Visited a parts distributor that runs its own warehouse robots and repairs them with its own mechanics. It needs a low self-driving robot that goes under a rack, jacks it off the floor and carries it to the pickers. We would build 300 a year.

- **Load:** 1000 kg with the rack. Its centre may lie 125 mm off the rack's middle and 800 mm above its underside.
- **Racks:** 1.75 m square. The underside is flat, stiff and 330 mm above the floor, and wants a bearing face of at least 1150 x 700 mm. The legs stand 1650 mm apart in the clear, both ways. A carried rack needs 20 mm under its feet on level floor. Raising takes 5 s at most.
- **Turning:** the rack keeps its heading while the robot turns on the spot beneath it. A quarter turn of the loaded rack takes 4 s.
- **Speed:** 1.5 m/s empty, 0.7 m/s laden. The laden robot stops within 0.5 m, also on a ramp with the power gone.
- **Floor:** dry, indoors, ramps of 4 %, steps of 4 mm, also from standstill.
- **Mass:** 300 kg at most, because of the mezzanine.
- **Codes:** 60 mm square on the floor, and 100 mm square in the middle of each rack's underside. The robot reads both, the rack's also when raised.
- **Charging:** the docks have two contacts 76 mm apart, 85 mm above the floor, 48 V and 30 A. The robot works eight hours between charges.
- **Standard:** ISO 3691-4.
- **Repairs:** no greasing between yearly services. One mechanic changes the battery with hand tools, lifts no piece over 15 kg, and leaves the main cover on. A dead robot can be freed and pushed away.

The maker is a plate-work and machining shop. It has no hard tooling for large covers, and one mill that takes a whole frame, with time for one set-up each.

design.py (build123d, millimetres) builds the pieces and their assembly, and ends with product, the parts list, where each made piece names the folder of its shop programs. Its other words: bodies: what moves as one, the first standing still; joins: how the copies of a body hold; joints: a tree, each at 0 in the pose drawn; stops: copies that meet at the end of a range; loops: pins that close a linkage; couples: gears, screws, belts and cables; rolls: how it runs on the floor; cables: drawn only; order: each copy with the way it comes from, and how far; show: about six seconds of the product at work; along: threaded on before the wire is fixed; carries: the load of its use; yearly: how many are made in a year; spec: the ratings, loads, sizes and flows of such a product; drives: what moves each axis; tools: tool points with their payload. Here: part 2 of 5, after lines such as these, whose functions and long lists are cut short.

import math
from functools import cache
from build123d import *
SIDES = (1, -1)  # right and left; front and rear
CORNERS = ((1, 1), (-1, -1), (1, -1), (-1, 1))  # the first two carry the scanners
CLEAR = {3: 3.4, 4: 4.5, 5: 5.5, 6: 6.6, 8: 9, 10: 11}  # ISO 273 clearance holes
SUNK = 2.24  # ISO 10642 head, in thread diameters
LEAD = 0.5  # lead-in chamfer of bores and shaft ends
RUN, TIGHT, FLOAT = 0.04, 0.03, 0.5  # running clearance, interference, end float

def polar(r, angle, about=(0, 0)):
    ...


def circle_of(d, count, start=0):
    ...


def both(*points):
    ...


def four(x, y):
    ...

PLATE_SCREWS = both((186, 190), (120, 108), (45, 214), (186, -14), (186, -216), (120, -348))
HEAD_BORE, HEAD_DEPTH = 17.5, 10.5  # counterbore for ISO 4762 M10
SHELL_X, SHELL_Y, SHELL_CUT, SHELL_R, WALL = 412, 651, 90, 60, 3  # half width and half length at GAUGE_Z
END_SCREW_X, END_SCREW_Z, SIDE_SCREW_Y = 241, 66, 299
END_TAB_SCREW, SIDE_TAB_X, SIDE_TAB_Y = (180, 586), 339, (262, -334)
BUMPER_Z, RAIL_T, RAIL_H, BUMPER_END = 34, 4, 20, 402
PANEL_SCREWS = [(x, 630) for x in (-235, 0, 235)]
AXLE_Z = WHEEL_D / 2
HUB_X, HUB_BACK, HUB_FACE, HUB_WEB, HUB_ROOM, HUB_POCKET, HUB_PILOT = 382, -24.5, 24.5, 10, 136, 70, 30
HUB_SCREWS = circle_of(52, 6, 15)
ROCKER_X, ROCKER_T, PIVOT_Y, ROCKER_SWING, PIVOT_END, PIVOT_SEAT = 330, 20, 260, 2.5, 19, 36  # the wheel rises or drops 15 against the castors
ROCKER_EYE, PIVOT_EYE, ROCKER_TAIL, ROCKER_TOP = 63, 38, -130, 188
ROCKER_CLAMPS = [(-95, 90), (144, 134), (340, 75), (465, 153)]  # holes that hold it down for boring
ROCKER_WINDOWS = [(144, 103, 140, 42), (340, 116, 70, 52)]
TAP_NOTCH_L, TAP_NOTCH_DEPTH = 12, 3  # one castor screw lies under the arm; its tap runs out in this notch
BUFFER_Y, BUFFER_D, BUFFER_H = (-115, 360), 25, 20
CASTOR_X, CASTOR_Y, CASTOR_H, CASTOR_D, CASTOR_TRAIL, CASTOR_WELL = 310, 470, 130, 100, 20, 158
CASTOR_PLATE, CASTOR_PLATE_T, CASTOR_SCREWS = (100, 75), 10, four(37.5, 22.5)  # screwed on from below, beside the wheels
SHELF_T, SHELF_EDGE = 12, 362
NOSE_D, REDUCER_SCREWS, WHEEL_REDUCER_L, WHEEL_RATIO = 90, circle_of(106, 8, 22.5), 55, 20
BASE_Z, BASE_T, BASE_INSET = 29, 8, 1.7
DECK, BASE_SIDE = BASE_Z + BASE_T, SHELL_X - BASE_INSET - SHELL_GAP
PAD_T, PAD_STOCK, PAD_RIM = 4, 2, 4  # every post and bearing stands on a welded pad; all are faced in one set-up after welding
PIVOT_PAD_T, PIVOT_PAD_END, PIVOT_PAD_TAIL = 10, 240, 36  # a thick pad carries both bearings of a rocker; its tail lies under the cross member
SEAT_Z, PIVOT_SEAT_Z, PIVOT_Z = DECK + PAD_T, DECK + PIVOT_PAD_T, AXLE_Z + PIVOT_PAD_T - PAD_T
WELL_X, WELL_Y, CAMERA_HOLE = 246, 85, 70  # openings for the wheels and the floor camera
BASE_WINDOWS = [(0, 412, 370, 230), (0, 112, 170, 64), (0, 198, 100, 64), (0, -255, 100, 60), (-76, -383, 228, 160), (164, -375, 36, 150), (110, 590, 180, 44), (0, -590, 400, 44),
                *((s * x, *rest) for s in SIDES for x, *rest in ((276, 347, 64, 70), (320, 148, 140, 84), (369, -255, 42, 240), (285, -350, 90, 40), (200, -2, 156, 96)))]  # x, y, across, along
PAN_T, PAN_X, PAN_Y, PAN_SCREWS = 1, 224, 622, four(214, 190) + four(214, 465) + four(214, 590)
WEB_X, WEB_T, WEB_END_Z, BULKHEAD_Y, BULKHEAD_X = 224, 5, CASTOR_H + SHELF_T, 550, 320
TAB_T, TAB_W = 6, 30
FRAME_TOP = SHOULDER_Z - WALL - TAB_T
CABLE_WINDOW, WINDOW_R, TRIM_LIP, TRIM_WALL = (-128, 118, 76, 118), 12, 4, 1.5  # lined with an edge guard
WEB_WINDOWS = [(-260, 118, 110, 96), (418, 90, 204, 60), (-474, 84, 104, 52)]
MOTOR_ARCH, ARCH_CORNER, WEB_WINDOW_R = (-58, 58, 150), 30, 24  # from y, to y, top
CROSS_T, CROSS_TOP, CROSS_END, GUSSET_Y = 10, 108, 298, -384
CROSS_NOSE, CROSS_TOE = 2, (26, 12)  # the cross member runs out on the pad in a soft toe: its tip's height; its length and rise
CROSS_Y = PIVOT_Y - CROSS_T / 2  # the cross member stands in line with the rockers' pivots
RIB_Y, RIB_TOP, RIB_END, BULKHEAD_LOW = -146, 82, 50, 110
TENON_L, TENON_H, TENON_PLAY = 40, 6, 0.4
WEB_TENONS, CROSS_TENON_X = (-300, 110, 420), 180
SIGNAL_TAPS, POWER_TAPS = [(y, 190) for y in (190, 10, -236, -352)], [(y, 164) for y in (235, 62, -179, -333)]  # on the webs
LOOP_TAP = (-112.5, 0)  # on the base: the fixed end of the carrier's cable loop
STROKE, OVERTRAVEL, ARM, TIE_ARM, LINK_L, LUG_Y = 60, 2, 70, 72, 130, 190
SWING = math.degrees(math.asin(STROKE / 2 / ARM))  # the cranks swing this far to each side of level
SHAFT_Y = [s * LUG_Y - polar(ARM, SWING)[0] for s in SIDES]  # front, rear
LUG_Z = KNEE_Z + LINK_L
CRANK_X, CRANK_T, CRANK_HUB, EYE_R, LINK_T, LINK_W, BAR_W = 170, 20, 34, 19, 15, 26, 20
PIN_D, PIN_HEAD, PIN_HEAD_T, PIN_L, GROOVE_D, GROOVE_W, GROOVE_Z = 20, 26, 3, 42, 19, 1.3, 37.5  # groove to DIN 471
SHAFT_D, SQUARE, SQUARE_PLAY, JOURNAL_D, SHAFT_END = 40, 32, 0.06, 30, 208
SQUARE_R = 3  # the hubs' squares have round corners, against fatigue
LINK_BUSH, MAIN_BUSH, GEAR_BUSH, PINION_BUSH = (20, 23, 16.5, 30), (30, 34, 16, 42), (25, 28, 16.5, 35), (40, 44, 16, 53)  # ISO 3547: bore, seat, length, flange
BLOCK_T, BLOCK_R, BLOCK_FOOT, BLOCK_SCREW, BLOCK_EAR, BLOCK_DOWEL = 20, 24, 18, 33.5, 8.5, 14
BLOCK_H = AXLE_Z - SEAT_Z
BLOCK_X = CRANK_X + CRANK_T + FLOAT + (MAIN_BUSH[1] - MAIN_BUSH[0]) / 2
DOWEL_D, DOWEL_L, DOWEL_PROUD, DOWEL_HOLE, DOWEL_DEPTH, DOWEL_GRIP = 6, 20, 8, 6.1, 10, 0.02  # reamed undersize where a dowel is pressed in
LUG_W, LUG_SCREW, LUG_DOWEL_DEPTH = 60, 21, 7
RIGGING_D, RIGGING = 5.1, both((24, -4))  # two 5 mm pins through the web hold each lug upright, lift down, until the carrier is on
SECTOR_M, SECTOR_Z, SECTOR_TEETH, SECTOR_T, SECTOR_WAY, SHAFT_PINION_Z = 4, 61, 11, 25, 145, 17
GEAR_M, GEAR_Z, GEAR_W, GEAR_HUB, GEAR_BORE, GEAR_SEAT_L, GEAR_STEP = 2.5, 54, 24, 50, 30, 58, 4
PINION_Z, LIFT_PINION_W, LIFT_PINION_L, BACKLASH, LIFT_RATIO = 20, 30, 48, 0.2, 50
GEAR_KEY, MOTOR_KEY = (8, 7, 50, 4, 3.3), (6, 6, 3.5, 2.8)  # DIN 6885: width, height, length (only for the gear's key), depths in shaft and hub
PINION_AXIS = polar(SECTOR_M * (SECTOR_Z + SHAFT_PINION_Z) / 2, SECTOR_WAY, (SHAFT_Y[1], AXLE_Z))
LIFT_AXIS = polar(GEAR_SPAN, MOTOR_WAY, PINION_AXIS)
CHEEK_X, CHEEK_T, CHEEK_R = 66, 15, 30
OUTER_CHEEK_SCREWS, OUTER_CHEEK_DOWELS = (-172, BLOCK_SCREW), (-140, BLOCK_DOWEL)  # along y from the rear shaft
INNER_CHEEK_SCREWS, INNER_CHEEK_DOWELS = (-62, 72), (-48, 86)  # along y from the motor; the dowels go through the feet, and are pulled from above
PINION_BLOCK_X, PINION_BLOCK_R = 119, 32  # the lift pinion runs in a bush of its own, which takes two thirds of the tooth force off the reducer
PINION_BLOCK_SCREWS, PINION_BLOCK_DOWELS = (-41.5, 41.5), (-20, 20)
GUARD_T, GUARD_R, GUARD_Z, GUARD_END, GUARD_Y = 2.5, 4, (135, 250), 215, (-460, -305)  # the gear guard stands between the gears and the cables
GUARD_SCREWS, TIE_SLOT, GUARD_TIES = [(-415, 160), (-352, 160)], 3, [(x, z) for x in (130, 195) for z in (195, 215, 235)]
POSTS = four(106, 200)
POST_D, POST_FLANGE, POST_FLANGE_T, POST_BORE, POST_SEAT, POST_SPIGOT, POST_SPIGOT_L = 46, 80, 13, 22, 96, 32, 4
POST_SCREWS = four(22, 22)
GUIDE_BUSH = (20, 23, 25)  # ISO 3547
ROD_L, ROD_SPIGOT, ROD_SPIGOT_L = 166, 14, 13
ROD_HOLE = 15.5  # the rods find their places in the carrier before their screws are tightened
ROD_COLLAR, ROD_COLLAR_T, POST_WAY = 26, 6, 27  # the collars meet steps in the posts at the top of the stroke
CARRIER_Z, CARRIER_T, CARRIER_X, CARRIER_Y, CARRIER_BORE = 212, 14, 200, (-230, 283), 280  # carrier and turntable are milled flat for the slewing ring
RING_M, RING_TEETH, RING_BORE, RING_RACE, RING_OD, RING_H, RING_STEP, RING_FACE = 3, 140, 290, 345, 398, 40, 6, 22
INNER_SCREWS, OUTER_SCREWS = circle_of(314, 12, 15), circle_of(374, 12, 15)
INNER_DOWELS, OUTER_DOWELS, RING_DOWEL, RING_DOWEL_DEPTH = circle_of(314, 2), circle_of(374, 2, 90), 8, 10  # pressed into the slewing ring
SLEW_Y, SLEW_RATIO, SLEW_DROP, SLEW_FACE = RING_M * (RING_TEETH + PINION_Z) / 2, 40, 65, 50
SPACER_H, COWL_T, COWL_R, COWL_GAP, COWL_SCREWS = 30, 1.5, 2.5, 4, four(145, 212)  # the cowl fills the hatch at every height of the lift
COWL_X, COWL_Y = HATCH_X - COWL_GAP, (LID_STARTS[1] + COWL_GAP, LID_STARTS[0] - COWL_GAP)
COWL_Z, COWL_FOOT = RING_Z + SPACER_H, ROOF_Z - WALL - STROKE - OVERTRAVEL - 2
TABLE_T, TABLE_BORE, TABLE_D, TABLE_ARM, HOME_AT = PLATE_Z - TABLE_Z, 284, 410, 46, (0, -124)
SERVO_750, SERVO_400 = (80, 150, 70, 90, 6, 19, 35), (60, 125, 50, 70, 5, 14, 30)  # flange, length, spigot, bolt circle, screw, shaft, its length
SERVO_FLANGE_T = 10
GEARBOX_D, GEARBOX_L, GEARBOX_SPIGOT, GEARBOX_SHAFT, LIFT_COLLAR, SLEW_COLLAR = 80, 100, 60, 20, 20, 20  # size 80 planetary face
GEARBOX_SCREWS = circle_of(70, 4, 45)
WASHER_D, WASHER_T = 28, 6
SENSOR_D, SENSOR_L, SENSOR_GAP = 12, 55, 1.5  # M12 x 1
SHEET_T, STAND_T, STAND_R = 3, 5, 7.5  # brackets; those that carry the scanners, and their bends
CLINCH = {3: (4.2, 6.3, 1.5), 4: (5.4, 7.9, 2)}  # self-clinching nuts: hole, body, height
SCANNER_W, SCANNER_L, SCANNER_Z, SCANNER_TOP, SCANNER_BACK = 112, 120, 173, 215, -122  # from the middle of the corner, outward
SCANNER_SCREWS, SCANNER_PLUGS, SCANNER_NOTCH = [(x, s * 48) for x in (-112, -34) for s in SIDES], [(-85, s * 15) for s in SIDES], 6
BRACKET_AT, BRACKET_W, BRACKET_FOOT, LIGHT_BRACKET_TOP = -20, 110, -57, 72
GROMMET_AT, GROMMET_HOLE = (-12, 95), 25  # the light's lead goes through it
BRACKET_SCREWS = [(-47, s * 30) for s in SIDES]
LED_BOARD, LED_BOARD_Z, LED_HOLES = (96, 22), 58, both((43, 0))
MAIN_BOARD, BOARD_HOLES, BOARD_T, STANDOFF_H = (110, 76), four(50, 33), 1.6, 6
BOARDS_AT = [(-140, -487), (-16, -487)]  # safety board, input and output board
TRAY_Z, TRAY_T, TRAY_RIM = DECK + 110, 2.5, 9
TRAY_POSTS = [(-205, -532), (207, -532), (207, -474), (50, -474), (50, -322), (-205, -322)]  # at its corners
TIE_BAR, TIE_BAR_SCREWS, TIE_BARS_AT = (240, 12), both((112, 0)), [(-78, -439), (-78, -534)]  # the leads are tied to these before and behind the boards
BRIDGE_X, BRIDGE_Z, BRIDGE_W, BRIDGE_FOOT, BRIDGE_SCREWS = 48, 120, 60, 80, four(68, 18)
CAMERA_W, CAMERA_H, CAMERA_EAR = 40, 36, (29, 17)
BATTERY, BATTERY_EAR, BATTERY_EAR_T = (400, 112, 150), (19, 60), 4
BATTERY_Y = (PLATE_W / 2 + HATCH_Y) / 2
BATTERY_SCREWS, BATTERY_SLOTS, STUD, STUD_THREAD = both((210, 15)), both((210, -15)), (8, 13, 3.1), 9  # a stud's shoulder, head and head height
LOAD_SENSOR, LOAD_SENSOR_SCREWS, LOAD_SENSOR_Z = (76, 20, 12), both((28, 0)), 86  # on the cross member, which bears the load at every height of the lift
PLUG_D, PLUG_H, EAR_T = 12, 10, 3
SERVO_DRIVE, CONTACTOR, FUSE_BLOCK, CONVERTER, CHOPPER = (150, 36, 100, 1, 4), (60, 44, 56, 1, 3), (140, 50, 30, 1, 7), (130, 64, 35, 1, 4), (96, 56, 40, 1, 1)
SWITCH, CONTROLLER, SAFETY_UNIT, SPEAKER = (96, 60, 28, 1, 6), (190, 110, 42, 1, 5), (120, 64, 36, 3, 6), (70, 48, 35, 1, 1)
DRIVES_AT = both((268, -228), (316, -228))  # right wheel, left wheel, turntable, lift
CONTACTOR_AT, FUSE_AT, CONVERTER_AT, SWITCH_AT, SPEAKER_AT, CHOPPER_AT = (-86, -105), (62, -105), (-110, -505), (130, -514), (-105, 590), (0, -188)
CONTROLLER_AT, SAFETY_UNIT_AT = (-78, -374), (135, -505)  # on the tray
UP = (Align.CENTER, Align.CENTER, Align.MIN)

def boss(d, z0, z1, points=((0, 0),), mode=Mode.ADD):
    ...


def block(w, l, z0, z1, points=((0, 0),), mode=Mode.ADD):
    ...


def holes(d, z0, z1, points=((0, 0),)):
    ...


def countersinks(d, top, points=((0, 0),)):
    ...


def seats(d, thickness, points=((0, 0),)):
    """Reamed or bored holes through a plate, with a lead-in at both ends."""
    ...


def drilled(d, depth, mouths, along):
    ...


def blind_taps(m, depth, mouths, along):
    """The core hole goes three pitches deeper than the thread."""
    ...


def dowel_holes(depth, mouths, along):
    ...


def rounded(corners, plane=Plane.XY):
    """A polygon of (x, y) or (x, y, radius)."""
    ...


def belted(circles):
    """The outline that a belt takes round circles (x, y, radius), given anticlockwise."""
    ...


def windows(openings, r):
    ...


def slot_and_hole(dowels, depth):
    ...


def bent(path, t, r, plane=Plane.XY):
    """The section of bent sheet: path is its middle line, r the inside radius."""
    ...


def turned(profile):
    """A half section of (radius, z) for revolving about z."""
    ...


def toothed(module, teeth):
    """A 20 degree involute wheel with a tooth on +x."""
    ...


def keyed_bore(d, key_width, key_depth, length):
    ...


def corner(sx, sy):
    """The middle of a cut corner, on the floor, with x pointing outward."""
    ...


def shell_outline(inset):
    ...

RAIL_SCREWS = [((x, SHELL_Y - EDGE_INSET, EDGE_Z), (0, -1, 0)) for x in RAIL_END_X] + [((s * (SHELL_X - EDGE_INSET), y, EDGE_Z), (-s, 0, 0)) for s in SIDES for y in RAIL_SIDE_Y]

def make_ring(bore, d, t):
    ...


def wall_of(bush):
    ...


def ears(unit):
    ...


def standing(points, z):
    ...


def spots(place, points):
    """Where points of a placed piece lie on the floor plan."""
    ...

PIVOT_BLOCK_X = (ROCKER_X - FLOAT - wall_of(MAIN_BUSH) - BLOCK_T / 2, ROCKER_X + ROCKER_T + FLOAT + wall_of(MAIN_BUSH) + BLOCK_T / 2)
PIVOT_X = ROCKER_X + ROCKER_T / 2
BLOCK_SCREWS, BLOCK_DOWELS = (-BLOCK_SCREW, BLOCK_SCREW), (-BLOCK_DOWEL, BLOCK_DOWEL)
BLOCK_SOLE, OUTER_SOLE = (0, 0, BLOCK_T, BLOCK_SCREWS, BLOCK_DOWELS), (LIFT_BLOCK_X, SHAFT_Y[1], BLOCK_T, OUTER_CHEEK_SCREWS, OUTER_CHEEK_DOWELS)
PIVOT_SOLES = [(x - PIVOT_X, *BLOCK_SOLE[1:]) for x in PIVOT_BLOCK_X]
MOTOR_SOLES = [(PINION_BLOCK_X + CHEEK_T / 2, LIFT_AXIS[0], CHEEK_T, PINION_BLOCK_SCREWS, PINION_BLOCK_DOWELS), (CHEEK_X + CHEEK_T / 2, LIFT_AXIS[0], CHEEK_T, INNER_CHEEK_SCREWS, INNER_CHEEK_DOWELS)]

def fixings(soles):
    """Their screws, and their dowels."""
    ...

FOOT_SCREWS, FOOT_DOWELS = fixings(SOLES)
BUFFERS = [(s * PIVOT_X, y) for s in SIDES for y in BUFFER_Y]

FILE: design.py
CASTORS = four(CASTOR_X, CASTOR_Y)
DRIVES = [Pos(*at, DECK) * Rot(Z=90) for at in DRIVES_AT]
FLOOR_UNITS = [(SERVO_DRIVE, place) for place in DRIVES] + [(unit, Pos(*at, DECK)) for unit, at in (
    (CONTACTOR, CONTACTOR_AT), (FUSE_BLOCK, FUSE_AT), (CONVERTER, CONVERTER_AT), (SWITCH, SWITCH_AT), (SPEAKER, SPEAKER_AT), (CHOPPER, CHOPPER_AT))]
UNIT_SCREWS = [spot for unit, place in FLOOR_UNITS for spot in spots(place, ears(unit))]
POST_BOLTS = [spot for at in POSTS for spot in spots(Pos(at), POST_SCREWS)]
BRACKET_BOLTS = [spot for place in CORNERS for spot in spots(corner(*place), BRACKET_SCREWS)]
PANEL_BOLTS = [(x, s * y) for s in SIDES for x, y in PANEL_SCREWS]
BATTERY_PLACES = standing([(0, BATTERY_Y), (0, BATTERY_Y - BATTERY[1])], DECK)  # front, rear
BATTERY_BOLTS, BATTERY_STUDS = spots(BATTERY_PLACES[0], BATTERY_SCREWS), spots(BATTERY_PLACES[1], BATTERY_SLOTS)
BASE_TAPS = {8: FOOT_SCREWS + POST_BOLTS, 6: BUFFERS + BATTERY_BOLTS + BATTERY_STUDS, 5: BRIDGE_SCREWS + TRAY_POSTS + BRACKET_BOLTS + [LOOP_TAP], 4: PANEL_BOLTS + UNIT_SCREWS + PAN_SCREWS}
EDGE_TAP_DEPTH = 10
EDGE_TAPS = ([((s * (x + RAIL_T * dx), s * (y + RAIL_T * dy), BASE_T / 2), (s * dx, s * dy, 0)) for s in SIDES for (x, y, _), (dx, dy, _) in RAIL_SCREWS]
             + [((x, y, BASE_T / 2), (-math.copysign(1, x), 0, 0)) for x, y in four(BASE_SIDE, SIDE_SCREW_Y)])


@cache
def make_base_plate():
    with BuildPart() as base:
        with BuildSketch():
            add(shell_outline(BASE_INSET))
            add(windows(BASE_WINDOWS, 12), mode=Mode.SUBTRACT)
            add(windows([(s * SHELL_X, 0, 2 * (SHELL_X - BASE_SIDE), 2 * BUMPER_END) for s in SIDES], 2), mode=Mode.SUBTRACT)
            add(windows([(s * SHELL_X, 0, 2 * (SHELL_X - WELL_X), 2 * WELL_Y) for s in SIDES], 12), mode=Mode.SUBTRACT)
            with Locations(both(*((WEB_X + WEB_T / 2, y) for y in WEB_TENONS))):
                Rectangle(WEB_T + 2 * TENON_PLAY, TENON_L + 2 * TENON_PLAY, mode=Mode.SUBTRACT)
            for y, t in ((CROSS_Y, CROSS_T), (RIB_Y, WEB_T), (BULKHEAD_Y, WEB_T), (-BULKHEAD_Y - WEB_T, WEB_T)):
                with Locations(both((CROSS_TENON_X, y + t / 2))):
                    Rectangle(TENON_L + 2 * TENON_PLAY, t + 2 * TENON_PLAY, mode=Mode.SUBTRACT)
        extrude(amount=BASE_T)
        holes(CASTOR_WELL, 0, BASE_T, CASTORS)
        holes(CAMERA_HOLE, 0, BASE_T)
        holes(POST_SPIGOT + 0.5, 0, BASE_T, POSTS)
        holes(DOWEL_D - DOWEL_GRIP, 0, BASE_T, FOOT_DOWELS)
        for size, points in BASE_TAPS.items():
            holes(size, 0, BASE_T, points)
        for way in sorted({way for _, way in EDGE_TAPS}):
            blind_taps(4, EDGE_TAP_DEPTH, [mouth for mouth, along in EDGE_TAPS if along == way], way)
    return base.part


def pad_outline(soles):
    """Reaches PAD_RIM past the soles that stand on it."""
    xs = [x + s * (t / 2 + PAD_RIM) for x, _, t, *_ in soles for s in SIDES]
    ys = [y + s * (BLOCK_EAR + PAD_RIM) for points in fixings(soles) for _, y in points for s in SIDES]
    return windows([((min(xs) + max(xs)) / 2, (min(ys) + max(ys)) / 2, max(xs) - min(xs), max(ys) - min(ys))], PAD_RIM)


def pad(soles):
    with BuildPart() as piece:
        extrude(pad_outline(soles), PAD_T)
        for d, points in zip((8, DOWEL_D - DOWEL_GRIP), fixings(soles)):
            holes(d, 0, PAD_T, points)
    return piece.part


@cache
def make_block_pad():
    return pad([BLOCK_SOLE])


@cache
def make_cheek_pad():
    return pad([OUTER_SOLE])


@cache
def make_motor_pad():
    return pad(MOTOR_SOLES)


PIVOT_PAD_HALF = (PIVOT_BLOCK_X[1] - PIVOT_X + BLOCK_T / 2 + PAD_RIM, BLOCK_SCREW + BLOCK_EAR + PAD_RIM)  # of its faced seat


@cache
def make_pivot_pad():
    (x, y), end = PIVOT_PAD_HALF, PIVOT_PAD_END - PIVOT_X
    half = [(x, y, PAD_RIM), (-x - PAD_RIM, y, PAD_RIM), (end, PIVOT_PAD_TAIL / 2, PAD_RIM)]
    with BuildPart() as piece:
        extrude(rounded(half + [(u, -v, r) for u, v, r in half[::-1]]), PIVOT_PAD_T + PAD_STOCK, dir=(0, 0, 1))
        block(2 * x, 2 * y, PIVOT_PAD_T, PIVOT_PAD_T + PAD_STOCK, mode=Mode.SUBTRACT)
        for d, points in zip((8, DOWEL_D - DOWEL_GRIP), fixings(PIVOT_SOLES)):
            holes(d, 0, PIVOT_PAD_T, points)
    return piece.part


@cache
def make_post_pad():
    with BuildPart() as piece:
        add(make_ring(POST_SPIGOT + 0.5, POST_FLANGE + PAD_RIM, PAD_T))
        holes(8, 0, PAD_T, POST_SCREWS)
    return piece.part


def tenons(places):
    with Locations(*[(p, DECK) for p in places]):
        Rectangle(TENON_L, 2 * TENON_H)


HALVING_Z = (DECK + CROSS_TOP) / 2  # the webs and the cross member are slotted into each other
# The limit switches lie beyond the ends of the front left knee pin's arc: its edge reaches their axes 1 mm before each end of the stroke.
LIMITS = [polar(ARM, s * (SWING + math.degrees((PIN_D / 2 - 1) / ARM)), (SHAFT_Y[0], AXLE_Z)) for s in (-1, 1)]
WEB_RIGGING = [(s * LUG_Y + y, LUG_Z + z) for s in SIDES for y, z in RIGGING]


@cache
def make_side_web():
    front, rear = SIDE_TAB_Y[0] + TAB_W, SIDE_TAB_Y[1] - TAB_W
    with BuildPart() as web:
        with BuildSketch():
            add(rounded([(-BULKHEAD_Y, DECK), (BULKHEAD_Y, DECK), (BULKHEAD_Y, WEB_END_Z, 5), (front + 70, WEB_END_Z, 30), (front, FRAME_TOP, 10),
                         (rear, FRAME_TOP, 10), (rear - 70, WEB_END_Z, 30), (-BULKHEAD_Y, WEB_END_Z, 5)]))
            tenons(WEB_TENONS)
            y0, y1, top = MOTOR_ARCH
            for openings, r in ((WEB_WINDOWS, WEB_WINDOW_R), ([CABLE_WINDOW], WINDOW_R), ([((y0 + y1) / 2, 0, y1 - y0, 2 * top)], ARCH_CORNER)):
                add(windows(openings, r), mode=Mode.SUBTRACT)
            with Locations((CROSS_Y + CROSS_T / 2, 0)):
                Rectangle(CROSS_T + 2 * TENON_PLAY, 2 * HALVING_Z, mode=Mode.SUBTRACT)
        extrude(amount=WEB_T)
        holes(SENSOR_D, 0, WEB_T, LIMITS)
        holes(5, 0, WEB_T, SIGNAL_TAPS + POWER_TAPS)
        holes(RIGGING_D, 0, WEB_T, WEB_RIGGING)
    return web.part


GAUGE_TAPS = [(x, LOAD_SENSOR_Z) for x, _ in LOAD_SENSOR_SCREWS]


@cache
def make_cross_member():
    notch, on_pad = PIVOT_PAD_END - TENON_PLAY, PIVOT_SEAT_Z + PAD_STOCK
    right = [(notch, DECK), (notch, on_pad), (CROSS_END, on_pad), (CROSS_END, on_pad + CROSS_NOSE), (CROSS_END - CROSS_TOE[0], on_pad + CROSS_TOE[1], 40), (WEB_X + 15, CROSS_TOP, 10)]
    with BuildPart() as member:
        with BuildSketch():
            add(rounded(right + [(-x, *rest) for x, *rest in right[::-1]]))
            tenons((CROSS_TENON_X, -CROSS_TENON_X))
            add(windows([(s * 120, HALVING_Z - 10, 120, 26) for s in SIDES], 12), mode=Mode.SUBTRACT)
            with Locations(both((WEB_X + WEB_T / 2, CROSS_TOP))):
                Rectangle(WEB_T + 2 * TENON_PLAY, 2 * (CROSS_TOP - HALVING_Z), mode=Mode.SUBTRACT)
        extrude(amount=CROSS_T)
        holes(6, 0, CROSS_T, GAUGE_TAPS)
    return member.part


@cache
def make_floor_rib():
    right = [(WEB_X, DECK), (WEB_X, RIB_END), (POSTS[0][0], RIB_TOP, 60)]
    with BuildPart() as rib:
        with BuildSketch():
            add(rounded(right + [(-x, *rest) for x, *rest in right[::-1]]))
            tenons((CROSS_TENON_X, -CROSS_TENON_X))
        extrude(amount=WEB_T)
    return rib.part


@cache
def make_floor_pan():
    with BuildPart() as pan:
        extrude(windows([(0, 0, 2 * PAN_X, 2 * PAN_Y)], 12), PAN_T)
        holes(CAMERA_HOLE, 0, PAN_T)
        holes(CLEAR[4], 0, PAN_T, PAN_SCREWS)
        for size in (6, 8):  # room for the tips of the screws that go right through the base plate
            holes(CLEAR[size], 0, PAN_T, [p for p in BASE_TAPS[size] if abs(p[0]) < PAN_X])
    return pan.part


@cache
def make_bulkhead():
    horn = END_TAB_SCREW[0]
    right = [(BULKHEAD_X, DECK), (BULKHEAD_X, CASTOR_H), (WEB_X + WEB_T, CASTOR_H), (WEB_X + WEB_T, WEB_END_Z + 6, 3), (horn + 20, WEB_END_Z + 6, 8),
             (horn + 16, FRAME_TOP), (horn - 16, FRAME_TOP), (horn - 40, BULKHEAD_LOW, 20)]
    with BuildPart() as bulkhead:
        with BuildSketch():
            add(rounded(right + [(-x, *rest) for x, *rest in right[::-1]]))
            tenons((CROSS_TENON_X, -CROSS_TENON_X))
            add(windows([(x, 74, 112, 40) for x in (-140, 0, 140)], 12), mode=Mode.SUBTRACT)
        extrude(amount=WEB_T)
    return bulkhead.part


@cache
def make_gusset():
    with BuildPart() as gusset:
        extrude(rounded([(WEB_X + WEB_T, DECK), (SHELF_EDGE + 25, DECK), (SHELF_EDGE + 25, DECK + 12, 5), (BULKHEAD_X + 10, CASTOR_H), (WEB_X + WEB_T, CASTOR_H)]), WEB_T, dir=(0, 0, 1))
    return gusset.part


@cache
def make_castor_shelf():
    inner, outer, reach = WEB_X + WEB_T - CASTOR_X, SHELF_EDGE - CASTOR_X, BULKHEAD_Y + WEB_T - CASTOR_Y
    with BuildPart() as shelf:
        extrude(rounded([(inner, -reach), (outer, -reach, 40), (outer, reach, 40), (inner, reach)]), SHELF_T, dir=(0, 0, 1))
        holes(8, 0, SHELF_T, CASTOR_SCREWS)
    return shelf.part


def tab(reach):
    """Carries the shell's shoulder; the screw is at the origin."""
    with BuildPart() as piece:
        extrude(rounded([(-reach, -TAB_W / 2, 2), (TAB_W / 2, -TAB_W / 2, 9), (TAB_W / 2, TAB_W / 2, 9), (-reach, TAB_W / 2, 2)]), TAB_T, dir=(0, 0, 1))
        holes(4, 0, TAB_T)
    return piece.part


@cache
def make_side_tab():
    return tab(SIDE_TAB_X - WEB_X)


@cache
def make_end_tab():
    return tab(END_TAB_SCREW[1] - BULKHEAD_Y)


# ================================================================ rockers, castors and bearing blocks
def pad_z(y):
    """The rocker's underside over the buffer at y."""
    return DECK + BUFFER_H + round(abs(y - PIVOT_Y) * math.tan(math.radians(ROCKER_SWING)), 1)


ROCKER_BOLTS = [(x, y + AXLE_Z) for x, y in REDUCER_SCREWS]


@cache
def make_rocker_arm():
    tail, nose, shelf, end = pad_z(BUFFER_Y[0]), pad_z(BUFFER_Y[1]), CASTOR_H + SHELF_T, CASTOR_Y + 15
    with BuildPart() as arm:
        with BuildSketch() as outline:
            add(rounded([(ROCKER_TAIL, tail, 4), (0, tail), (0, nose), (BUFFER_Y[1] + 20, nose, 10), (CASTOR_Y - 58, shelf, 20), (end, shelf), (end, shelf + 14, 6),
                         (CASTOR_Y - 50, ROCKER_TOP, 60), (PIVOT_Y, shelf + 4, 80), (0, shelf - 2), (ROCKER_TAIL, tail + 22, 10)]))
            for at, r in (((0, AXLE_Z), ROCKER_EYE), ((PIVOT_Y, PIVOT_Z), PIVOT_EYE)):
                with Locations(at):
                    Circle(r)
                fillet([v for v in outline.vertices() if abs(math.dist((v.X, v.Y), at) - r) < 0.1], 15)
            add(windows(ROCKER_WINDOWS, 18), mode=Mode.SUBTRACT)
            with Locations((CASTOR_Y + min(y for _, y in CASTOR_SCREWS), shelf)):
                SlotOverall(TAP_NOTCH_L, 2 * TAP_NOTCH_DEPTH, mode=Mode.SUBTRACT)
        extrude(amount=ROCKER_T)
        seats(NOSE_D, ROCKER_T, [(0, AXLE_Z)])
        seats(PIVOT_SEAT, ROCKER_T, [(PIVOT_Y, PIVOT_Z)])
        holes(CLEAR[6], 0, ROCKER_T, ROCKER_BOLTS + ROCKER_CLAMPS)
    return arm.part


@cache
def make_castor_plate():
    with BuildPart() as plate:
        extrude(windows([(0, 0, *(side + 4 for side in CASTOR_PLATE))], 10), SHELF_T)
        holes(8, 0, SHELF_T, CASTOR_SCREWS)
    return plate.part


def shaft_profile(steps):
    """The outside of a stepped shaft with chamfered ends: steps are (diameter, from z, to z)."""
    (d0, z0, _), (d1, _, z1) = steps[0], steps[-1]
    points = [(d / 2, z) for d, a, b in steps for z in (a, b)]
    return [(d0 / 2 - LEAD, z0), (d0 / 2, z0 + LEAD), *points[1:-1], (d1 / 2, z1 - LEAD), (d1 / 2 - LEAD, z1)]


def solid_shaft(steps):
    profile = shaft_profile(steps)
    return turned([(0, profile[0][1]), *profile, (0, profile[-1][1])])


# The pin's shoulders lie between the flanges of its bushes, so that it can't walk out.
PIVOT_STEPS = [(JOURNAL_D - RUN, -PIVOT_END, 0), (PIVOT_SEAT + TIGHT, 0, ROCKER_T), (JOURNAL_D - RUN, ROCKER_T, ROCKER_T + PIVOT_END)]


@cache
def make_rocker_pin():
    with BuildPart() as pin:
        revolve(solid_shaft(PIVOT_STEPS), Axis.Z)
    return pin.part


def sole_ends(screws, dowels):
    return min(screws + dowels) - BLOCK_EAR, max(screws + dowels) + BLOCK_EAR


def footed(body, screws, dowels, t, dowel_depth=DOWEL_DEPTH):
    """A bearing plate that stands on its edge, with a foot for a screw at each end. body: its corners between the feet, from the front one."""
    rear, front = sole_ends(screws, dowels)
    feet = [(body[-1][0], BLOCK_FOOT, 2.5), (rear, BLOCK_FOOT, 2), (rear, 0), (front, 0), (front, BLOCK_FOOT, 2), (body[0][0], BLOCK_FOOT, 2.5)]
    extrude(rounded(feet + body), t, dir=(0, 0, 1))
    drilled(CLEAR[8], BLOCK_FOOT, [(x, 0, t / 2) for x in screws], (0, 1, 0))
    dowel_holes(dowel_depth, [(x, 0, t / 2) for x in dowels], (0, 1, 0))


OUTER_BORE = (PINION_AXIS[0] - SHAFT_Y[1], PINION_AXIS[1] - SEAT_Z)
INNER_BORE = (PINION_AXIS[0] - LIFT_AXIS[0], PINION_AXIS[1] - SEAT_Z)
GUARD_TAPS = [(y - LIFT_AXIS[0], z - SEAT_Z) for y, z in GUARD_SCREWS]
CHEEK_BOLTS = [(x, y + BLOCK_H) for x, y in GEARBOX_SCREWS]


def pillow_block(r, bush, screws, dowels, t):
    with BuildPart() as piece:
        footed([(s * r, BLOCK_H + r + 4, r - 4) for s in SIDES], screws, dowels, t)
        seats(bush[1], t, [(0, BLOCK_H)])
    return piece.part


@cache
def make_bearing_block():
    return pillow_block(BLOCK_R, MAIN_BUSH, BLOCK_SCREWS, BLOCK_DOWELS, BLOCK_T)


@cache
def make_pinion_block():
    return pillow_block(PINION_BLOCK_R, PINION_BUSH, PINION_BLOCK_SCREWS, PINION_BLOCK_DOWELS, CHEEK_T)


@cache
def make_outer_cheek():
    (x, y), top = OUTER_BORE, BLOCK_H + BLOCK_R + 4
    with BuildPart() as cheek:
        footed([(BLOCK_R, top, BLOCK_R - 4), (-50, top, 30), (x + 22, y + CHEEK_R, 25), (OUTER_CHEEK_SCREWS[0] + BLOCK_EAR + 1, y + CHEEK_R, 25)], OUTER_CHEEK_SCREWS, OUTER_CHEEK_DOWELS, BLOCK_T)
        extrude(rounded([(-140, 24, 10), (-55, 24, 10), (-115, 104, 10), (-140, 104, 10)]), BLOCK_T, dir=(0, 0, 1), mode=Mode.SUBTRACT)
        seats(MAIN_BUSH[1], BLOCK_T, [(0, BLOCK_H)])
        seats(GEAR_BUSH[1], BLOCK_T, [OUTER_BORE])
    return cheek.part


@cache
def make_inner_cheek():
    (x, y), rear, front = INNER_BORE, -GEARBOX_D / 2, INNER_CHEEK_SCREWS[1] - BLOCK_EAR - 1
    with BuildPart() as cheek:
        footed([(front, y + CHEEK_R, 25), (x - CHEEK_R, y + CHEEK_R, 25), (rear, BLOCK_H + 50, 30)], INNER_CHEEK_SCREWS, INNER_CHEEK_DOWELS, CHEEK_T, BLOCK_FOOT)
        seats(GEARBOX_SPIGOT, CHEEK_T, [(0, BLOCK_H)])
        seats(GEAR_BUSH[1], CHEEK_T, [INNER_BORE])
        holes(CLEAR[6], 0, CHEEK_T, CHEEK_BOLTS)
        holes(4, 0, CHEEK_T, GUARD_TAPS)
    return cheek.part


GUARD_X, GUARD_WAY = CHEEK_X - GUARD_T / 2, GEAR_BUSH[1] + 4  # middle of the sheet; room round the gear shaft's end
GUARD_PATH = [(GUARD_X, GUARD_Y[1]), (GUARD_X, GUARD_Y[0]), (GUARD_END, GUARD_Y[0])]


@cache
def make_gear_guard():
    with BuildPart() as guard:
        extrude(bent(GUARD_PATH, GUARD_T, GUARD_R, Plane.XY.offset(GUARD_Z[0])), GUARD_Z[1] - GUARD_Z[0], dir=(0, 0, 1))
        for d, points in ((CLEAR[4], GUARD_SCREWS), (GUARD_WAY, [PINION_AXIS])):
            drilled(d, GUARD_T, [(CHEEK_X, *p) for p in points], (-1, 0, 0))
        drilled(2 * TIE_SLOT, GUARD_T, [(x, GUARD_Y[0] - GUARD_T / 2, z) for x, z in GUARD_TIES], (0, 1, 0))
    return guard.part


@cache
def make_buffer():
    with BuildPart() as buffer:
        revolve(turned([(0, -BASE_T), (3, -BASE_T), (3, 0), (BUFFER_D / 2, 0), (BUFFER_D / 2, BUFFER_H, 4), (0, BUFFER_H)]), Axis.Z)
    return buffer.part


@cache
def make_castor_top():
    with BuildPart() as top:
        extrude(Pos(Z=CASTOR_H) * windows([(0, 0, *CASTOR_PLATE)], 8), -CASTOR_PLATE_T)
        boss(72, CASTOR_H - 20, CASTOR_H - CASTOR_PLATE_T)
        holes(30.1, CASTOR_H - 20, CASTOR_H - 14)
        holes(40.1, CASTOR_H - 14.05, CASTOR_H - 7.95)
        holes(CLEAR[8], CASTOR_H - CASTOR_PLATE_T, CASTOR_H, CASTOR_SCREWS)
    return top.part


@cache
def make_castor_fork():
    axle = CASTOR_D / 2
    with BuildPart() as fork:
        boss(70, CASTOR_D + 4, CASTOR_H - 20.05)
        boss(30, CASTOR_H - 21, CASTOR_H - 14)
        boss(40, CASTOR_H - 14, CASTOR_H - 8)
        extrude(Plane.YZ * belted([(-CASTOR_TRAIL, axle, 18), (24, CASTOR_D + 2, 8), (-24, CASTOR_D + 2, 8)]), 6, both=True)
        drilled(15.1, 12, [(-6, -CASTOR_TRAIL, axle)], (1, 0, 0))
    return fork.part


@cache
def make_castor_wheels():
    half = [(7.5, 6.1), (14, 6.1), (14, 7), (CASTOR_D / 2, 7, 3), (CASTOR_D / 2, 29, 3), (CASTOR_D / 2 - 12, 29), (CASTOR_D / 2 - 14, 25), (0, 25)]
    with BuildPart() as wheels:
        revolve(turned(half + [(r, -z, *rest) for r, z, *rest in half[::-1]]), Axis.Z)
    return wheels.part


# ================================================================ lift
SECTOR_X = CRANK_X - SECTOR_T
SQUARE_END = CRANK_X + CRANK_T - LEAD


def torsion_steps(shoulder):
    return [(JOURNAL_D - RUN, -SHAFT_END, -SQUARE_END), (SHAFT_D, -SQUARE_END, SQUARE_END), (JOURNAL_D - RUN, SQUARE_END, SHAFT_END)], ((-SQUARE_END, -CRANK_X), (shoulder, SQUARE_END))


def torsion_shaft(shoulder):
    """A square at each end takes a crank; the right one reaches in to shoulder."""
    steps, squares = torsion_steps(shoulder)
    with BuildPart() as shaft:
        revolve(solid_shaft(steps), Axis.Z)
        for z0, z1 in squares:
            with PolarLocations((SQUARE - SQUARE_PLAY + SHAFT_D) / 2, 4):
                block(SHAFT_D, SHAFT_D, z0, z1, mode=Mode.SUBTRACT)
        chamfer(shaft.edges().filter_by(GeomType.LINE).filter_by(lambda e: abs(abs(e.center().Z) - SQUARE_END) < 0.01), LEAD)
    return shaft.part


@cache
def make_front_shaft():
    return torsion_shaft(CRANK_X)


@cache
def make_rear_shaft():
    return torsion_shaft(SECTOR_X)


CRANK_PINS = [(ARM, 0), (0, TIE_ARM)]


def hub_square():
    return windows([(0, 0, SQUARE, SQUARE)], SQUARE_R)


@cache
def make_crank():
    with BuildPart() as crank:
        extrude(belted([(0, 0, CRANK_HUB), *((x, y, EYE_R) for x, y in CRANK_PINS)]), CRANK_T, dir=(0, 0, 1))
        extrude(hub_square(), CRANK_T, mode=Mode.SUBTRACT)
        seats(PIN_D, CRANK_T, CRANK_PINS)
    return crank.part


def eyed_bar(length, width):
    with BuildPart() as bar:
        with BuildSketch() as outline:
            Rectangle(length, width, align=(Align.MIN, Align.CENTER))
            with Locations((0, 0), (length, 0)):
                Circle(EYE_R)
            fillet([v for v in outline.vertices() if abs(abs(v.Y) - width / 2) < 0.1], 20)
        extrude(amount=LINK_T)
        seats(LINK_BUSH[1], LINK_T, [(0, 0), (length, 0)])
    return bar.part


@cache
def make_lift_link():
    return eyed_bar(LINK_L, LINK_W)


@cache
def make_coupling_bar():
    return eyed_bar(2 * LUG_Y, BAR_W)


PIN_STEPS = [(PIN_HEAD, -PIN_HEAD_T, 0), (PIN_D + TIGHT, 0, CRANK_T), (PIN_D - RUN, CRANK_T, PIN_L)]


@cache
def make_link_pin():
    with BuildPart() as pin:
        revolve(solid_shaft(PIN_STEPS), Axis.Z)
        revolve(turned([(GROOVE_D / 2, GROOVE_Z), (PIN_D, GROOVE_Z), (PIN_D, GROOVE_Z + GROOVE_W), (GROOVE_D / 2, GROOVE_Z + GROOVE_W)]), Axis.Z, mode=Mode.SUBTRACT)
    return pin.part


LUG_H, LUG_TAP_DEPTH = CARRIER_Z - LUG_Z, 16
LUG_TAPS, LUG_DOWEL = [(s * LUG_SCREW, LUG_H, CRANK_T / 2) for s in SIDES], (0, LUG_H, CRANK_T / 2)

@cache
def make_carrier_lug():
    with BuildPart() as lug:
        extrude(rounded([(LUG_W / 2, LUG_H), (-LUG_W / 2, LUG_H), (-LUG_W / 2, -EYE_R, EYE_R), (LUG_W / 2, -EYE_R, EYE_R)]), CRANK_T, dir=(0, 0, 1))
        seats(PIN_D, CRANK_T)
        holes(RIGGING_D, 0, CRANK_T, RIGGING)
        blind_taps(8, LUG_TAP_DEPTH, LUG_TAPS, (0, -1, 0))
        dowel_holes(LUG_DOWEL_DEPTH, [LUG_DOWEL], (0, -1, 0))
        with Locations(Plane(Vector(LUG_DOWEL) - Vector(0, LUG_DOWEL_DEPTH), z_dir=(0, -1, 0))):  # the drill's point
            Cone(DOWEL_HOLE / 2, 0, 0.3 * DOWEL_HOLE, align=UP, mode=Mode.SUBTRACT)
    return lug.part


SECTOR_TIP, SECTOR_HALF = SECTOR_M * (SECTOR_Z / 2 + 1), SECTOR_TEETH * 180 / SECTOR_Z


def sector_blank():
    with BuildSketch() as blank:
        Polygon((0, 0), *(polar(2 * SECTOR_TIP, s * SECTOR_HALF) for s in (-1, 1)), align=None)
        Circle(SECTOR_TIP, mode=Mode.INTERSECT)
        add(belted([(0, 0, CRANK_HUB), *((*polar(62, s * (SECTOR_HALF - 8)), 10) for s in (-1, 1))]))
    return blank.sketch


@cache
def make_sector():
    with BuildPart() as sector:
        extrude(sector_blank(), SECTOR_T, dir=(0, 0, 1))
        extrude(toothed(SECTOR_M, SECTOR_Z), SECTOR_T, dir=(0, 0, 1), mode=Mode.INTERSECT)
        extrude(Rot(Z=-SECTOR_WAY) * hub_square(), SECTOR_T, mode=Mode.SUBTRACT)
    return sector.part


GEAR_X = CHEEK_X + CHEEK_T + wall_of(GEAR_BUSH) + FLOAT
COLLAR_X, TEETH_X = GEAR_X + GEAR_SEAT_L, (SECTOR_X - 2, CRANK_X + 2)
JOURNAL_X = BLOCK_X - wall_of(GEAR_BUSH) - FLOAT
PINION_STEPS = [(GEAR_BUSH[0] - RUN, CHEEK_X, GEAR_X + LEAD), (GEAR_BORE - 0.02, GEAR_X + LEAD, COLLAR_X), (SHAFT_D, COLLAR_X, JOURNAL_X), (GEAR_BUSH[0] - RUN, JOURNAL_X, SHAFT_END)]
KEY_AT = GEAR_X + GEAR_SEAT_L / 2


def key_outline():
    with BuildSketch(Plane((GEAR_BORE / 2 - GEAR_KEY[3], 0, KEY_AT), x_dir=(0, 0, 1), z_dir=(1, 0, 0))) as outline:
        SlotOverall(GEAR_KEY[2], GEAR_KEY[0])
    return outline.sketch


@cache
def make_pinion_shaft():
    with BuildPart() as shaft:
        revolve(solid_shaft(PINION_STEPS), Axis.Z)
        extrude(Pos(Z=TEETH_X[0]) * toothed(SECTOR_M, SHAFT_PINION_Z), TEETH_X[1] - TEETH_X[0], dir=(0, 0, 1))
        extrude(key_outline(), GEAR_KEY[1], mode=Mode.SUBTRACT)
    return shaft.part


@cache
def make_gear_key():
    with BuildPart() as key:
        extrude(key_outline(), GEAR_KEY[1])
    return key.part


@cache
def make_lift_gear():
    with BuildPart() as gear:
        boss(GEAR_HUB, 0, GEAR_SEAT_L)
        extrude(Pos(Z=GEAR_STEP) * toothed(GEAR_M, GEAR_Z), GEAR_W, dir=(0, 0, 1))
        keyed_bore(GEAR_BORE, GEAR_KEY[0], GEAR_KEY[4], GEAR_SEAT_L)
    return gear.part


PINION_JOURNAL = (PINION_BUSH[0] - RUN, LIFT_PINION_W, LIFT_PINION_L)


@cache
def make_lift_pinion():
    with BuildPart() as wheel:
        revolve(solid_shaft([(PINION_JOURNAL[0], 0, LIFT_PINION_L)]), Axis.Z)
        extrude(toothed(GEAR_M, PINION_Z), LIFT_PINION_W, dir=(0, 0, 1))
        keyed_bore(GEARBOX_SHAFT, MOTOR_KEY[0], MOTOR_KEY[3], LIFT_PINION_L)
    return wheel.part


@cache
def make_slew_pinion():
    with BuildPart() as wheel:
        extrude(toothed(RING_M, PINION_Z), RING_FACE, dir=(0, 0, 1))
        keyed_bore(GEARBOX_SHAFT, MOTOR_KEY[0], MOTOR_KEY[3], RING_FACE)
    return wheel.part


@cache
def make_end_washer():
    with BuildPart() as washer:
        add(make_ring(CLEAR[6], WASHER_D, WASHER_T))
        countersinks(6 * SUNK, WASHER_T)
    return washer.part


POST_H = CARRIER_Z - SEAT_Z
POST_OUTSIDE = [(POST_SPIGOT / 2 - LEAD, -POST_SPIGOT_L), (POST_SPIGOT / 2, LEAD - POST_SPIGOT_L), (POST_SPIGOT / 2, 0), (POST_FLANGE / 2, 0), (POST_FLANGE / 2, POST_FLANGE_T),
                (POST_D / 2, POST_FLANGE_T), (POST_D / 2, POST_H - 1), (POST_D / 2 - 1, POST_H)]
POST_STEP = POST_H - ROD_L + STROKE + OVERTRAVEL
POST_INSIDE = [(GUIDE_BUSH[1] / 2 + LEAD, POST_H), (GUIDE_BUSH[1] / 2, POST_H - LEAD), (GUIDE_BUSH[1] / 2, POST_H - POST_SEAT), (POST_BORE / 2, POST_H - POST_SEAT),
               (POST_BORE / 2, POST_STEP), (POST_WAY / 2, POST_STEP), (POST_WAY / 2, LEAD - POST_SPIGOT_L), (POST_WAY / 2 + LEAD, -POST_SPIGOT_L)]


@cache
def make_guide_post():
    with BuildPart() as post:
        revolve(turned(POST_OUTSIDE + POST_INSIDE), Axis.Z)
        holes(CLEAR[8], 0, POST_FLANGE_T, POST_SCREWS)
    return post.part


ROD_STEPS, ROD_TAP_DEPTH = [(ROD_COLLAR, -ROD_L - ROD_COLLAR_T, -ROD_L), (GUIDE_BUSH[0] - RUN, -ROD_L, 0), (ROD_SPIGOT, 0, ROD_SPIGOT_L)], 20


@cache
def make_guide_rod():
    with BuildPart() as rod:
        revolve(solid_shaft(ROD_STEPS), Axis.Z)
        blind_taps(8, ROD_TAP_DEPTH, [(0, 0, ROD_SPIGOT_L)], (0, 0, -1))
    return rod.part


# ================================================================ carrier and turntable
LUGS = four(CRANK_X + CRANK_T / 2, LUG_Y)
LUG_BOLTS = [(x, y + s * LUG_SCREW) for x, y in LUGS for s in SIDES]
SLEW_BOLTS = spots(Pos(Y=SLEW_Y), GEARBOX_SCREWS)


def bore_with_tongue(d, width):
    """The camera's opening, with a tongue that reaches in to the home switch."""
    with BuildSketch() as opening:
        Circle(d / 2)
        with Locations((0, HOME_AT[1] - 20)):
            SlotCenterToCenter(40, width, rotation=90, mode=Mode.SUBTRACT)
        fillet([v for v in opening.vertices() if abs(math.hypot(v.X, v.Y) - d / 2) < 0.1 and v.Y < -d / 4], 6)
    return opening.sketch


@cache
def make_carrier():
    rear, front = CARRIER_Y
    right = [(CARRIER_X, rear, 15), (CARRIER_X, -rear, 15), (80, -rear, 30), (45, front, 25)]
    with BuildPart() as carrier:
        with BuildSketch():
            add(rounded(right + [(-x, *rest) for x, *rest in right[::-1]]))
            add(bore_with_tongue(CARRIER_BORE, 28), mode=Mode.SUBTRACT)
        extrude(amount=CARRIER_T)
        seats(GEARBOX_SPIGOT, CARRIER_T, [(0, SLEW_Y)])
        slot_and_hole(INNER_DOWELS, CARRIER_T)
        for d, points in ((10, INNER_SCREWS), (CLEAR[8], LUG_BOLTS), (DOWEL_D - DOWEL_GRIP, LUGS),
                          (CLEAR[6], SLEW_BOLTS), (ROD_HOLE, POSTS), (4, COWL_SCREWS), (SENSOR_D, [HOME_AT])):
            holes(d, 0, CARRIER_T, points)
    return carrier.part


COWL_BEND, COWL_RELIEF = COWL_T + COWL_R, 1  # the flat top ends so far inside the skirts, which stop short of its corners
COWL_MIDDLE, COWL_TOP = sum(COWL_Y) / 2, (2 * (COWL_X - COWL_BEND), COWL_Y[1] - COWL_Y[0] - 2 * COWL_BEND)
COWL_HOLES = [(RING_OD + 6, [(0, 0)]), (WASHER_D + 4, [(0, SLEW_Y)]), (CLEAR[4], COWL_SCREWS)]


@cache
def make_cowl():
    """Covers the teeth of ring and pinion. Its skirts stay inside the roof at full lift, so that no edge passes another."""
    across, along = COWL_TOP
    with BuildPart() as cowl:
        block(across, along, COWL_Z, COWL_Z + COWL_T, [(0, COWL_MIDDLE)])
        for plane, span, length in ((Plane.XZ, across, along), (Plane.YZ, along, across)):
            half = [(span / 2 + COWL_R + COWL_T / 2, z) for z in (COWL_Z + COWL_T / 2, COWL_FOOT)]
            section = bent([(-u, z) for u, z in half[::-1]] + half, COWL_T, COWL_R, plane)
            extrude(Pos(Y=COWL_MIDDLE) * section, length / 2 - COWL_RELIEF, both=True)
        for d, points in COWL_HOLES:
            holes(d, COWL_Z, COWL_Z + COWL_T, points)
    return cowl.part


@cache
def make_turntable():
    tips = [p for p in PLATE_SCREWS if math.hypot(*p) > TABLE_D / 2 - 15]
    with BuildPart() as table:
        with BuildSketch() as outline:
            Circle(TABLE_D / 2)
            for tip in tips:  # an arm out to each outer screw of the top plate
                add(belted([(*polar(TABLE_BORE / 2, math.degrees(math.atan2(tip[1], tip[0]))), TABLE_ARM / 2 + 6), (*tip, TABLE_ARM / 2 - 3)]))
            fillet([v for v in outline.vertices() if abs(math.hypot(v.X, v.Y) - TABLE_D / 2) < 0.01 and abs(v.Y) > 1], 10)
            add(bore_with_tongue(TABLE_BORE, 16), mode=Mode.SUBTRACT)
        extrude(amount=TABLE_T)
        holes(10, 0, TABLE_T, PLATE_SCREWS)
        slot_and_hole(OUTER_DOWELS, TABLE_T)
        holes(CLEAR[10], 0, TABLE_T, OUTER_SCREWS)
        countersinks(10 * SUNK, TABLE_T, OUTER_SCREWS)
    return table.part


def raceway(play):
    r, z = RING_RACE / 2 + play, RING_H / 2
    return [(r, z - 6 - play), (r + 5, z - 1 - play), (r + 5, z + 1 + play), (r, z + 6 + play)]


RING_SEAT, RING_TAP_DEPTH = RING_H - RING_STEP - 11, 18


@cache
def make_ring_inner():
    top = RING_H - RING_STEP
    with BuildPart() as ring:
        revolve(turned([(RING_BORE / 2, 0), (RING_RACE / 2, 0), *raceway(0), (RING_RACE / 2, top), (RING_BORE / 2, top)]), Axis.Z)
        holes(CLEAR[10], 0, top, INNER_SCREWS)
        holes(HEAD_BORE, RING_SEAT, top, INNER_SCREWS)
        holes(RING_DOWEL - DOWEL_GRIP, 0, RING_DOWEL_DEPTH, INNER_DOWELS)
    return ring.part


@cache
def make_ring_outer():
    with BuildPart() as ring:
        boss(RING_OD, RING_STEP, RING_H)
        extrude(Pos(Z=RING_STEP) * toothed(RING_M, RING_TEETH), RING_FACE, dir=(0, 0, 1))
        revolve(turned([(0, 0), (RING_RACE / 2 + 0.05, 0), *raceway(0.05), (RING_RACE / 2 + 0.05, RING_H), (0, RING_H)]), Axis.Z, mode=Mode.SUBTRACT)
        holes(10, RING_H - RING_TAP_DEPTH, RING_H, OUTER_SCREWS)
        holes(RING_DOWEL - DOWEL_GRIP, RING_H - RING_DOWEL_DEPTH, RING_H, OUTER_DOWELS)
    return ring.part


# ================================================================ motors and reducers
def servo_bolts(size):
    return circle_of(size[3], 4, 45)


def servo_plugs(size):
    return [(size[0] / 2 + PLUG_H, 0, z - size[1]) for z in (32, 12)]  # power with brake, encoder


@cache
def make_servo_case(size):
    flange, length, spigot, _, screw, shaft, _ = size
    with BuildPart() as case:
        extrude(windows([(0, 0, flange, flange)], 6), -length)
        block(24, 24, -length, -SERVO_FLANGE_T, [(x + math.copysign(10 - screw, x), y + math.copysign(10 - screw, y)) for x, y in servo_bolts(size)], Mode.SUBTRACT)
        boss(spigot, 0, 3)
        holes(CLEAR[screw], -SERVO_FLANGE_T, 0, servo_bolts(size))
        holes(shaft + 0.1, 50 - length, 3)
        holes(flange / 2 + 0.2, 59.9 - length, -14.9)
        with Locations(*[Plane(plug, z_dir=(1, 0, 0)) for plug in servo_plugs(size)]):
            boss(PLUG_D + 4, -PLUG_H, 0)
    return case.part


@cache
def make_servo_rotor(size):
    flange, length, _, _, _, shaft, out = size
    with BuildPart() as rotor:
        boss(shaft, 51 - length, out)
        boss(flange / 2, 60 - length, -15)
        block(4, round(shaft / 3), 8, out - 2, [(shaft / 2, 0)])  # its key
    return rotor.part


def motor_adapter(size, reach):
    """The face that a servo is bolted to, at z = 0, and the room for the input sleeve, which ends at reach."""
    flange, _, spigot, _, screw, shaft, _ = size
    extrude(windows([(0, 0, flange, flange)], 6), 15)
    holes(spigot + 0.05, 0, 3.5)
    holes(screw, 0, 13, servo_bolts(size))
    holes(shaft + 11.1, 3.5, reach)
    holes(shaft + 15.1, 7.9, 14.1)


@cache
def make_reducer_input(size, reach):
    with BuildPart() as sleeve:
        boss(size[5] + 11, 4, reach - 0.5)
        boss(size[5] + 15, 8, 14)
        holes(size[5], 4, size[6] + 1)
        block(4.6, round(size[5] / 3), 4, size[6] + 1, [(size[5] / 2, 0)], Mode.SUBTRACT)
    return sleeve.part


OUTPUT_Z, NOSE_L = 20, 46
WHEEL_REACH = WHEEL_REDUCER_L + OUTPUT_Z


@cache
def make_wheel_reducer():
    with BuildPart() as housing:
        boss(NOSE_D - RUN, 15 - WHEEL_REDUCER_L, NOSE_L)
        boss(122, -10, 0)
        holes(6, -10, 0, REDUCER_SCREWS)
        holes(70.1, OUTPUT_Z - 0.1, NOSE_L)
        holes(78.1, 25.9, 36.1)
    with BuildPart() as whole:
        add(housing.part.moved(Pos(Z=WHEEL_REDUCER_L)))
        motor_adapter(SERVO_750, WHEEL_REACH)
    return whole.part


@cache
def make_wheel_output():
    face = HUB_X - ROCKER_X
    with BuildPart() as output:
        boss(70, OUTPUT_Z, face)
        boss(78, 26, 36)
        boss(HUB_PILOT - RUN, face, face + 6)
        holes(8, face - 17, face, HUB_SCREWS)
    return output.part


STEM_D = 25


def gearbox_head(length, stem):
    """The size 80 mounting face at z = 0, on a body of this length, with room for an output whose stem reaches down to stem."""
    boss(GEARBOX_D, -length, 0)
    boss(GEARBOX_SPIGOT - RUN, 0, 3)
    holes(6, -12, 0, GEARBOX_SCREWS)
    holes(STEM_D + 0.1, -stem - 0.1, 3)
    holes(48.1, -20.1, -7.9)


LIFT_STEM, SLEW_STEM = 30, SLEW_DROP + 12
LIFT_REACH, SLEW_REACH = GEARBOX_L - LIFT_STEM, SLEW_FACE - STEM_D / 2


@cache
def make_lift_reducer():
    with BuildPart() as housing:
        with Locations((0, 0, GEARBOX_L)):
            gearbox_head(GEARBOX_L - 15, LIFT_STEM)
        motor_adapter(SERVO_750, LIFT_REACH)
    return housing.part


SLEW_FLANGE = Plane((0, SLEW_DROP, SLEW_FACE), x_dir=(1, 0, 0), z_dir=(0, 1, 0)).location  # the output face, seen from the motor's face


@cache
def make_slew_reducer():
    with BuildPart() as housing:
        block(64, 64, 15, SLEW_FACE + 32)
        with Locations(SLEW_FLANGE):
            gearbox_head(SLEW_DROP - 32, SLEW_STEM)
        motor_adapter(SERVO_400, SLEW_FACE)
    return housing.part


@cache
def make_gearbox_output(stem, collar, width):
    end = collar + width - 1
    with BuildPart() as output:
        boss(STEM_D, -stem, collar)
        boss(48, -20, -8)
        boss(GEARBOX_SHAFT - 0.02, collar, end)
        with BuildSketch(Plane((GEARBOX_SHAFT / 2 - MOTOR_KEY[2], 0, (collar + end) / 2), x_dir=(0, 0, 1), z_dir=(1, 0, 0))):
            SlotOverall(width - 3, MOTOR_KEY[0] - 0.02)
        extrude(amount=MOTOR_KEY[1])
        holes(6, end - 15, end)
    return output.part


# ================================================================ brackets, boards and boxed units
def bracket_path(t, top):
    """The middle line of a bracket's foot and upright."""
    return [(BRACKET_FOOT, DECK + t / 2), (BRACKET_AT - t / 2, DECK + t / 2), (BRACKET_AT - t / 2, top)]


FOOT_Z, SHELF_Z = DECK + SHEET_T / 2, SCANNER_Z - STAND_T / 2  # middle of the sheet
LIGHT_BRACKET_PATH, SCANNER_BRACKET_PATH = bracket_path(SHEET_T, LIGHT_BRACKET_TOP), bracket_path(STAND_T, SHELF_Z) + [(SCANNER_BACK, SHELF_Z)]
BRIDGE_HALF = [(BRIDGE_X, BRIDGE_Z - SHEET_T / 2), (BRIDGE_X, FOOT_Z), (BRIDGE_FOOT, FOOT_Z)]
BRIDGE_PATH = [(-x, z) for x, z in BRIDGE_HALF[::-1]] + BRIDGE_HALF
LED_TAPS, PLUG_HOLE, DRIVER_HOLE = [(BRACKET_AT, y, LED_BOARD_Z) for y, _ in LED_HOLES], 22, 12


def bracket(path, t, r):
    """Stands in a corner and carries its light board."""
    extrude(bent(path, t, r, Plane.XZ), BRACKET_W / 2, both=True)
    holes(CLEAR[5], DECK, DECK + t, BRACKET_SCREWS)
    drilled(3, t, LED_TAPS, (-1, 0, 0))


@cache
def make_light_bracket():
    with BuildPart() as piece:
        bracket(LIGHT_BRACKET_PATH, SHEET_T, SHEET_T)
    return piece.part


@cache
def make_scanner_bracket():
    with BuildPart() as piece:
        bracket(SCANNER_BRACKET_PATH, STAND_T, STAND_R)
        drilled(GROMMET_HOLE, STAND_T, [(BRACKET_AT, *GROMMET_AT)], (-1, 0, 0))
        for d, points in ((4, SCANNER_SCREWS), (PLUG_HOLE, SCANNER_PLUGS), (DRIVER_HOLE, BRACKET_SCREWS)):
            holes(d, SCANNER_Z - STAND_T, SCANNER_Z, points)
    return piece.part


@cache
def make_camera_bridge():
    with BuildPart() as bridge:
        extrude(bent(BRIDGE_PATH, SHEET_T, SHEET_T, Plane.XZ), BRIDGE_W / 2, both=True)
        holes(CLEAR[5], DECK, DECK + SHEET_T, BRIDGE_SCREWS)
        holes(3, BRIDGE_Z - SHEET_T, BRIDGE_Z, four(*CAMERA_EAR))  # two for each camera
    return bridge.part


CAMERA_SCREWS = [CAMERA_EAR, (-CAMERA_EAR[0], -CAMERA_EAR[1])]
CAMERA_PLUG = (0, -CAMERA_W / 2 - PLUG_H, CAMERA_H / 2)


@cache
def make_camera():
    with BuildPart() as camera:
        extrude(windows([(0, 0, CAMERA_W, CAMERA_W)], 5), CAMERA_H)
        extrude(belted([(x, y, 6) for x, y in CAMERA_SCREWS]), EAR_T, dir=(0, 0, 1))
        holes(CLEAR[3], 0, EAR_T, CAMERA_SCREWS)
        boss(30, CAMERA_H, CAMERA_H + 10)
        holes(22, CAMERA_H + 8, CAMERA_H + 10)
        with Locations(Plane(CAMERA_PLUG, z_dir=(0, -1, 0))):
            boss(PLUG_D, -PLUG_H, 0)
    return camera.part


BOARD_POSTS = [spot for at in BOARDS_AT for spot in spots(Pos(at), BOARD_HOLES)]
CONTROLLER_BOLTS = spots(Pos(CONTROLLER_AT), ears(CONTROLLER)) + spots(Pos(SAFETY_UNIT_AT), ears(SAFETY_UNIT))
TIE_BAR_POSTS = [spot for at in TIE_BARS_AT for spot in spots(Pos(at), TIE_BAR_SCREWS)]
TRAY_NUTS = CONTROLLER_BOLTS + TIE_BAR_POSTS


@cache
def make_tray():
    with BuildPart() as tray:
        with BuildSketch():
            Polygon(*TRAY_POSTS, align=None)
            offset(amount=TRAY_RIM)
        extrude(amount=TRAY_T)
        for d, points in ((CLEAR[5], TRAY_POSTS), (CLINCH[4][0], TRAY_NUTS), (CLINCH[3][0], BOARD_POSTS)):
            holes(d, 0, TRAY_T, points)
    return tray.part


@cache
def make_tie_bar():
    with BuildPart() as bar:
        with BuildSketch():
            RectangleRounded(*TIE_BAR, 4)
            with GridLocations(20, 0, 10, 1):
                SlotOverall(4 * TIE_SLOT, TIE_SLOT, mode=Mode.SUBTRACT)
        extrude(amount=TRAY_T)
        holes(CLEAR[4], 0, TRAY_T, TIE_BAR_SCREWS)
    return bar.part
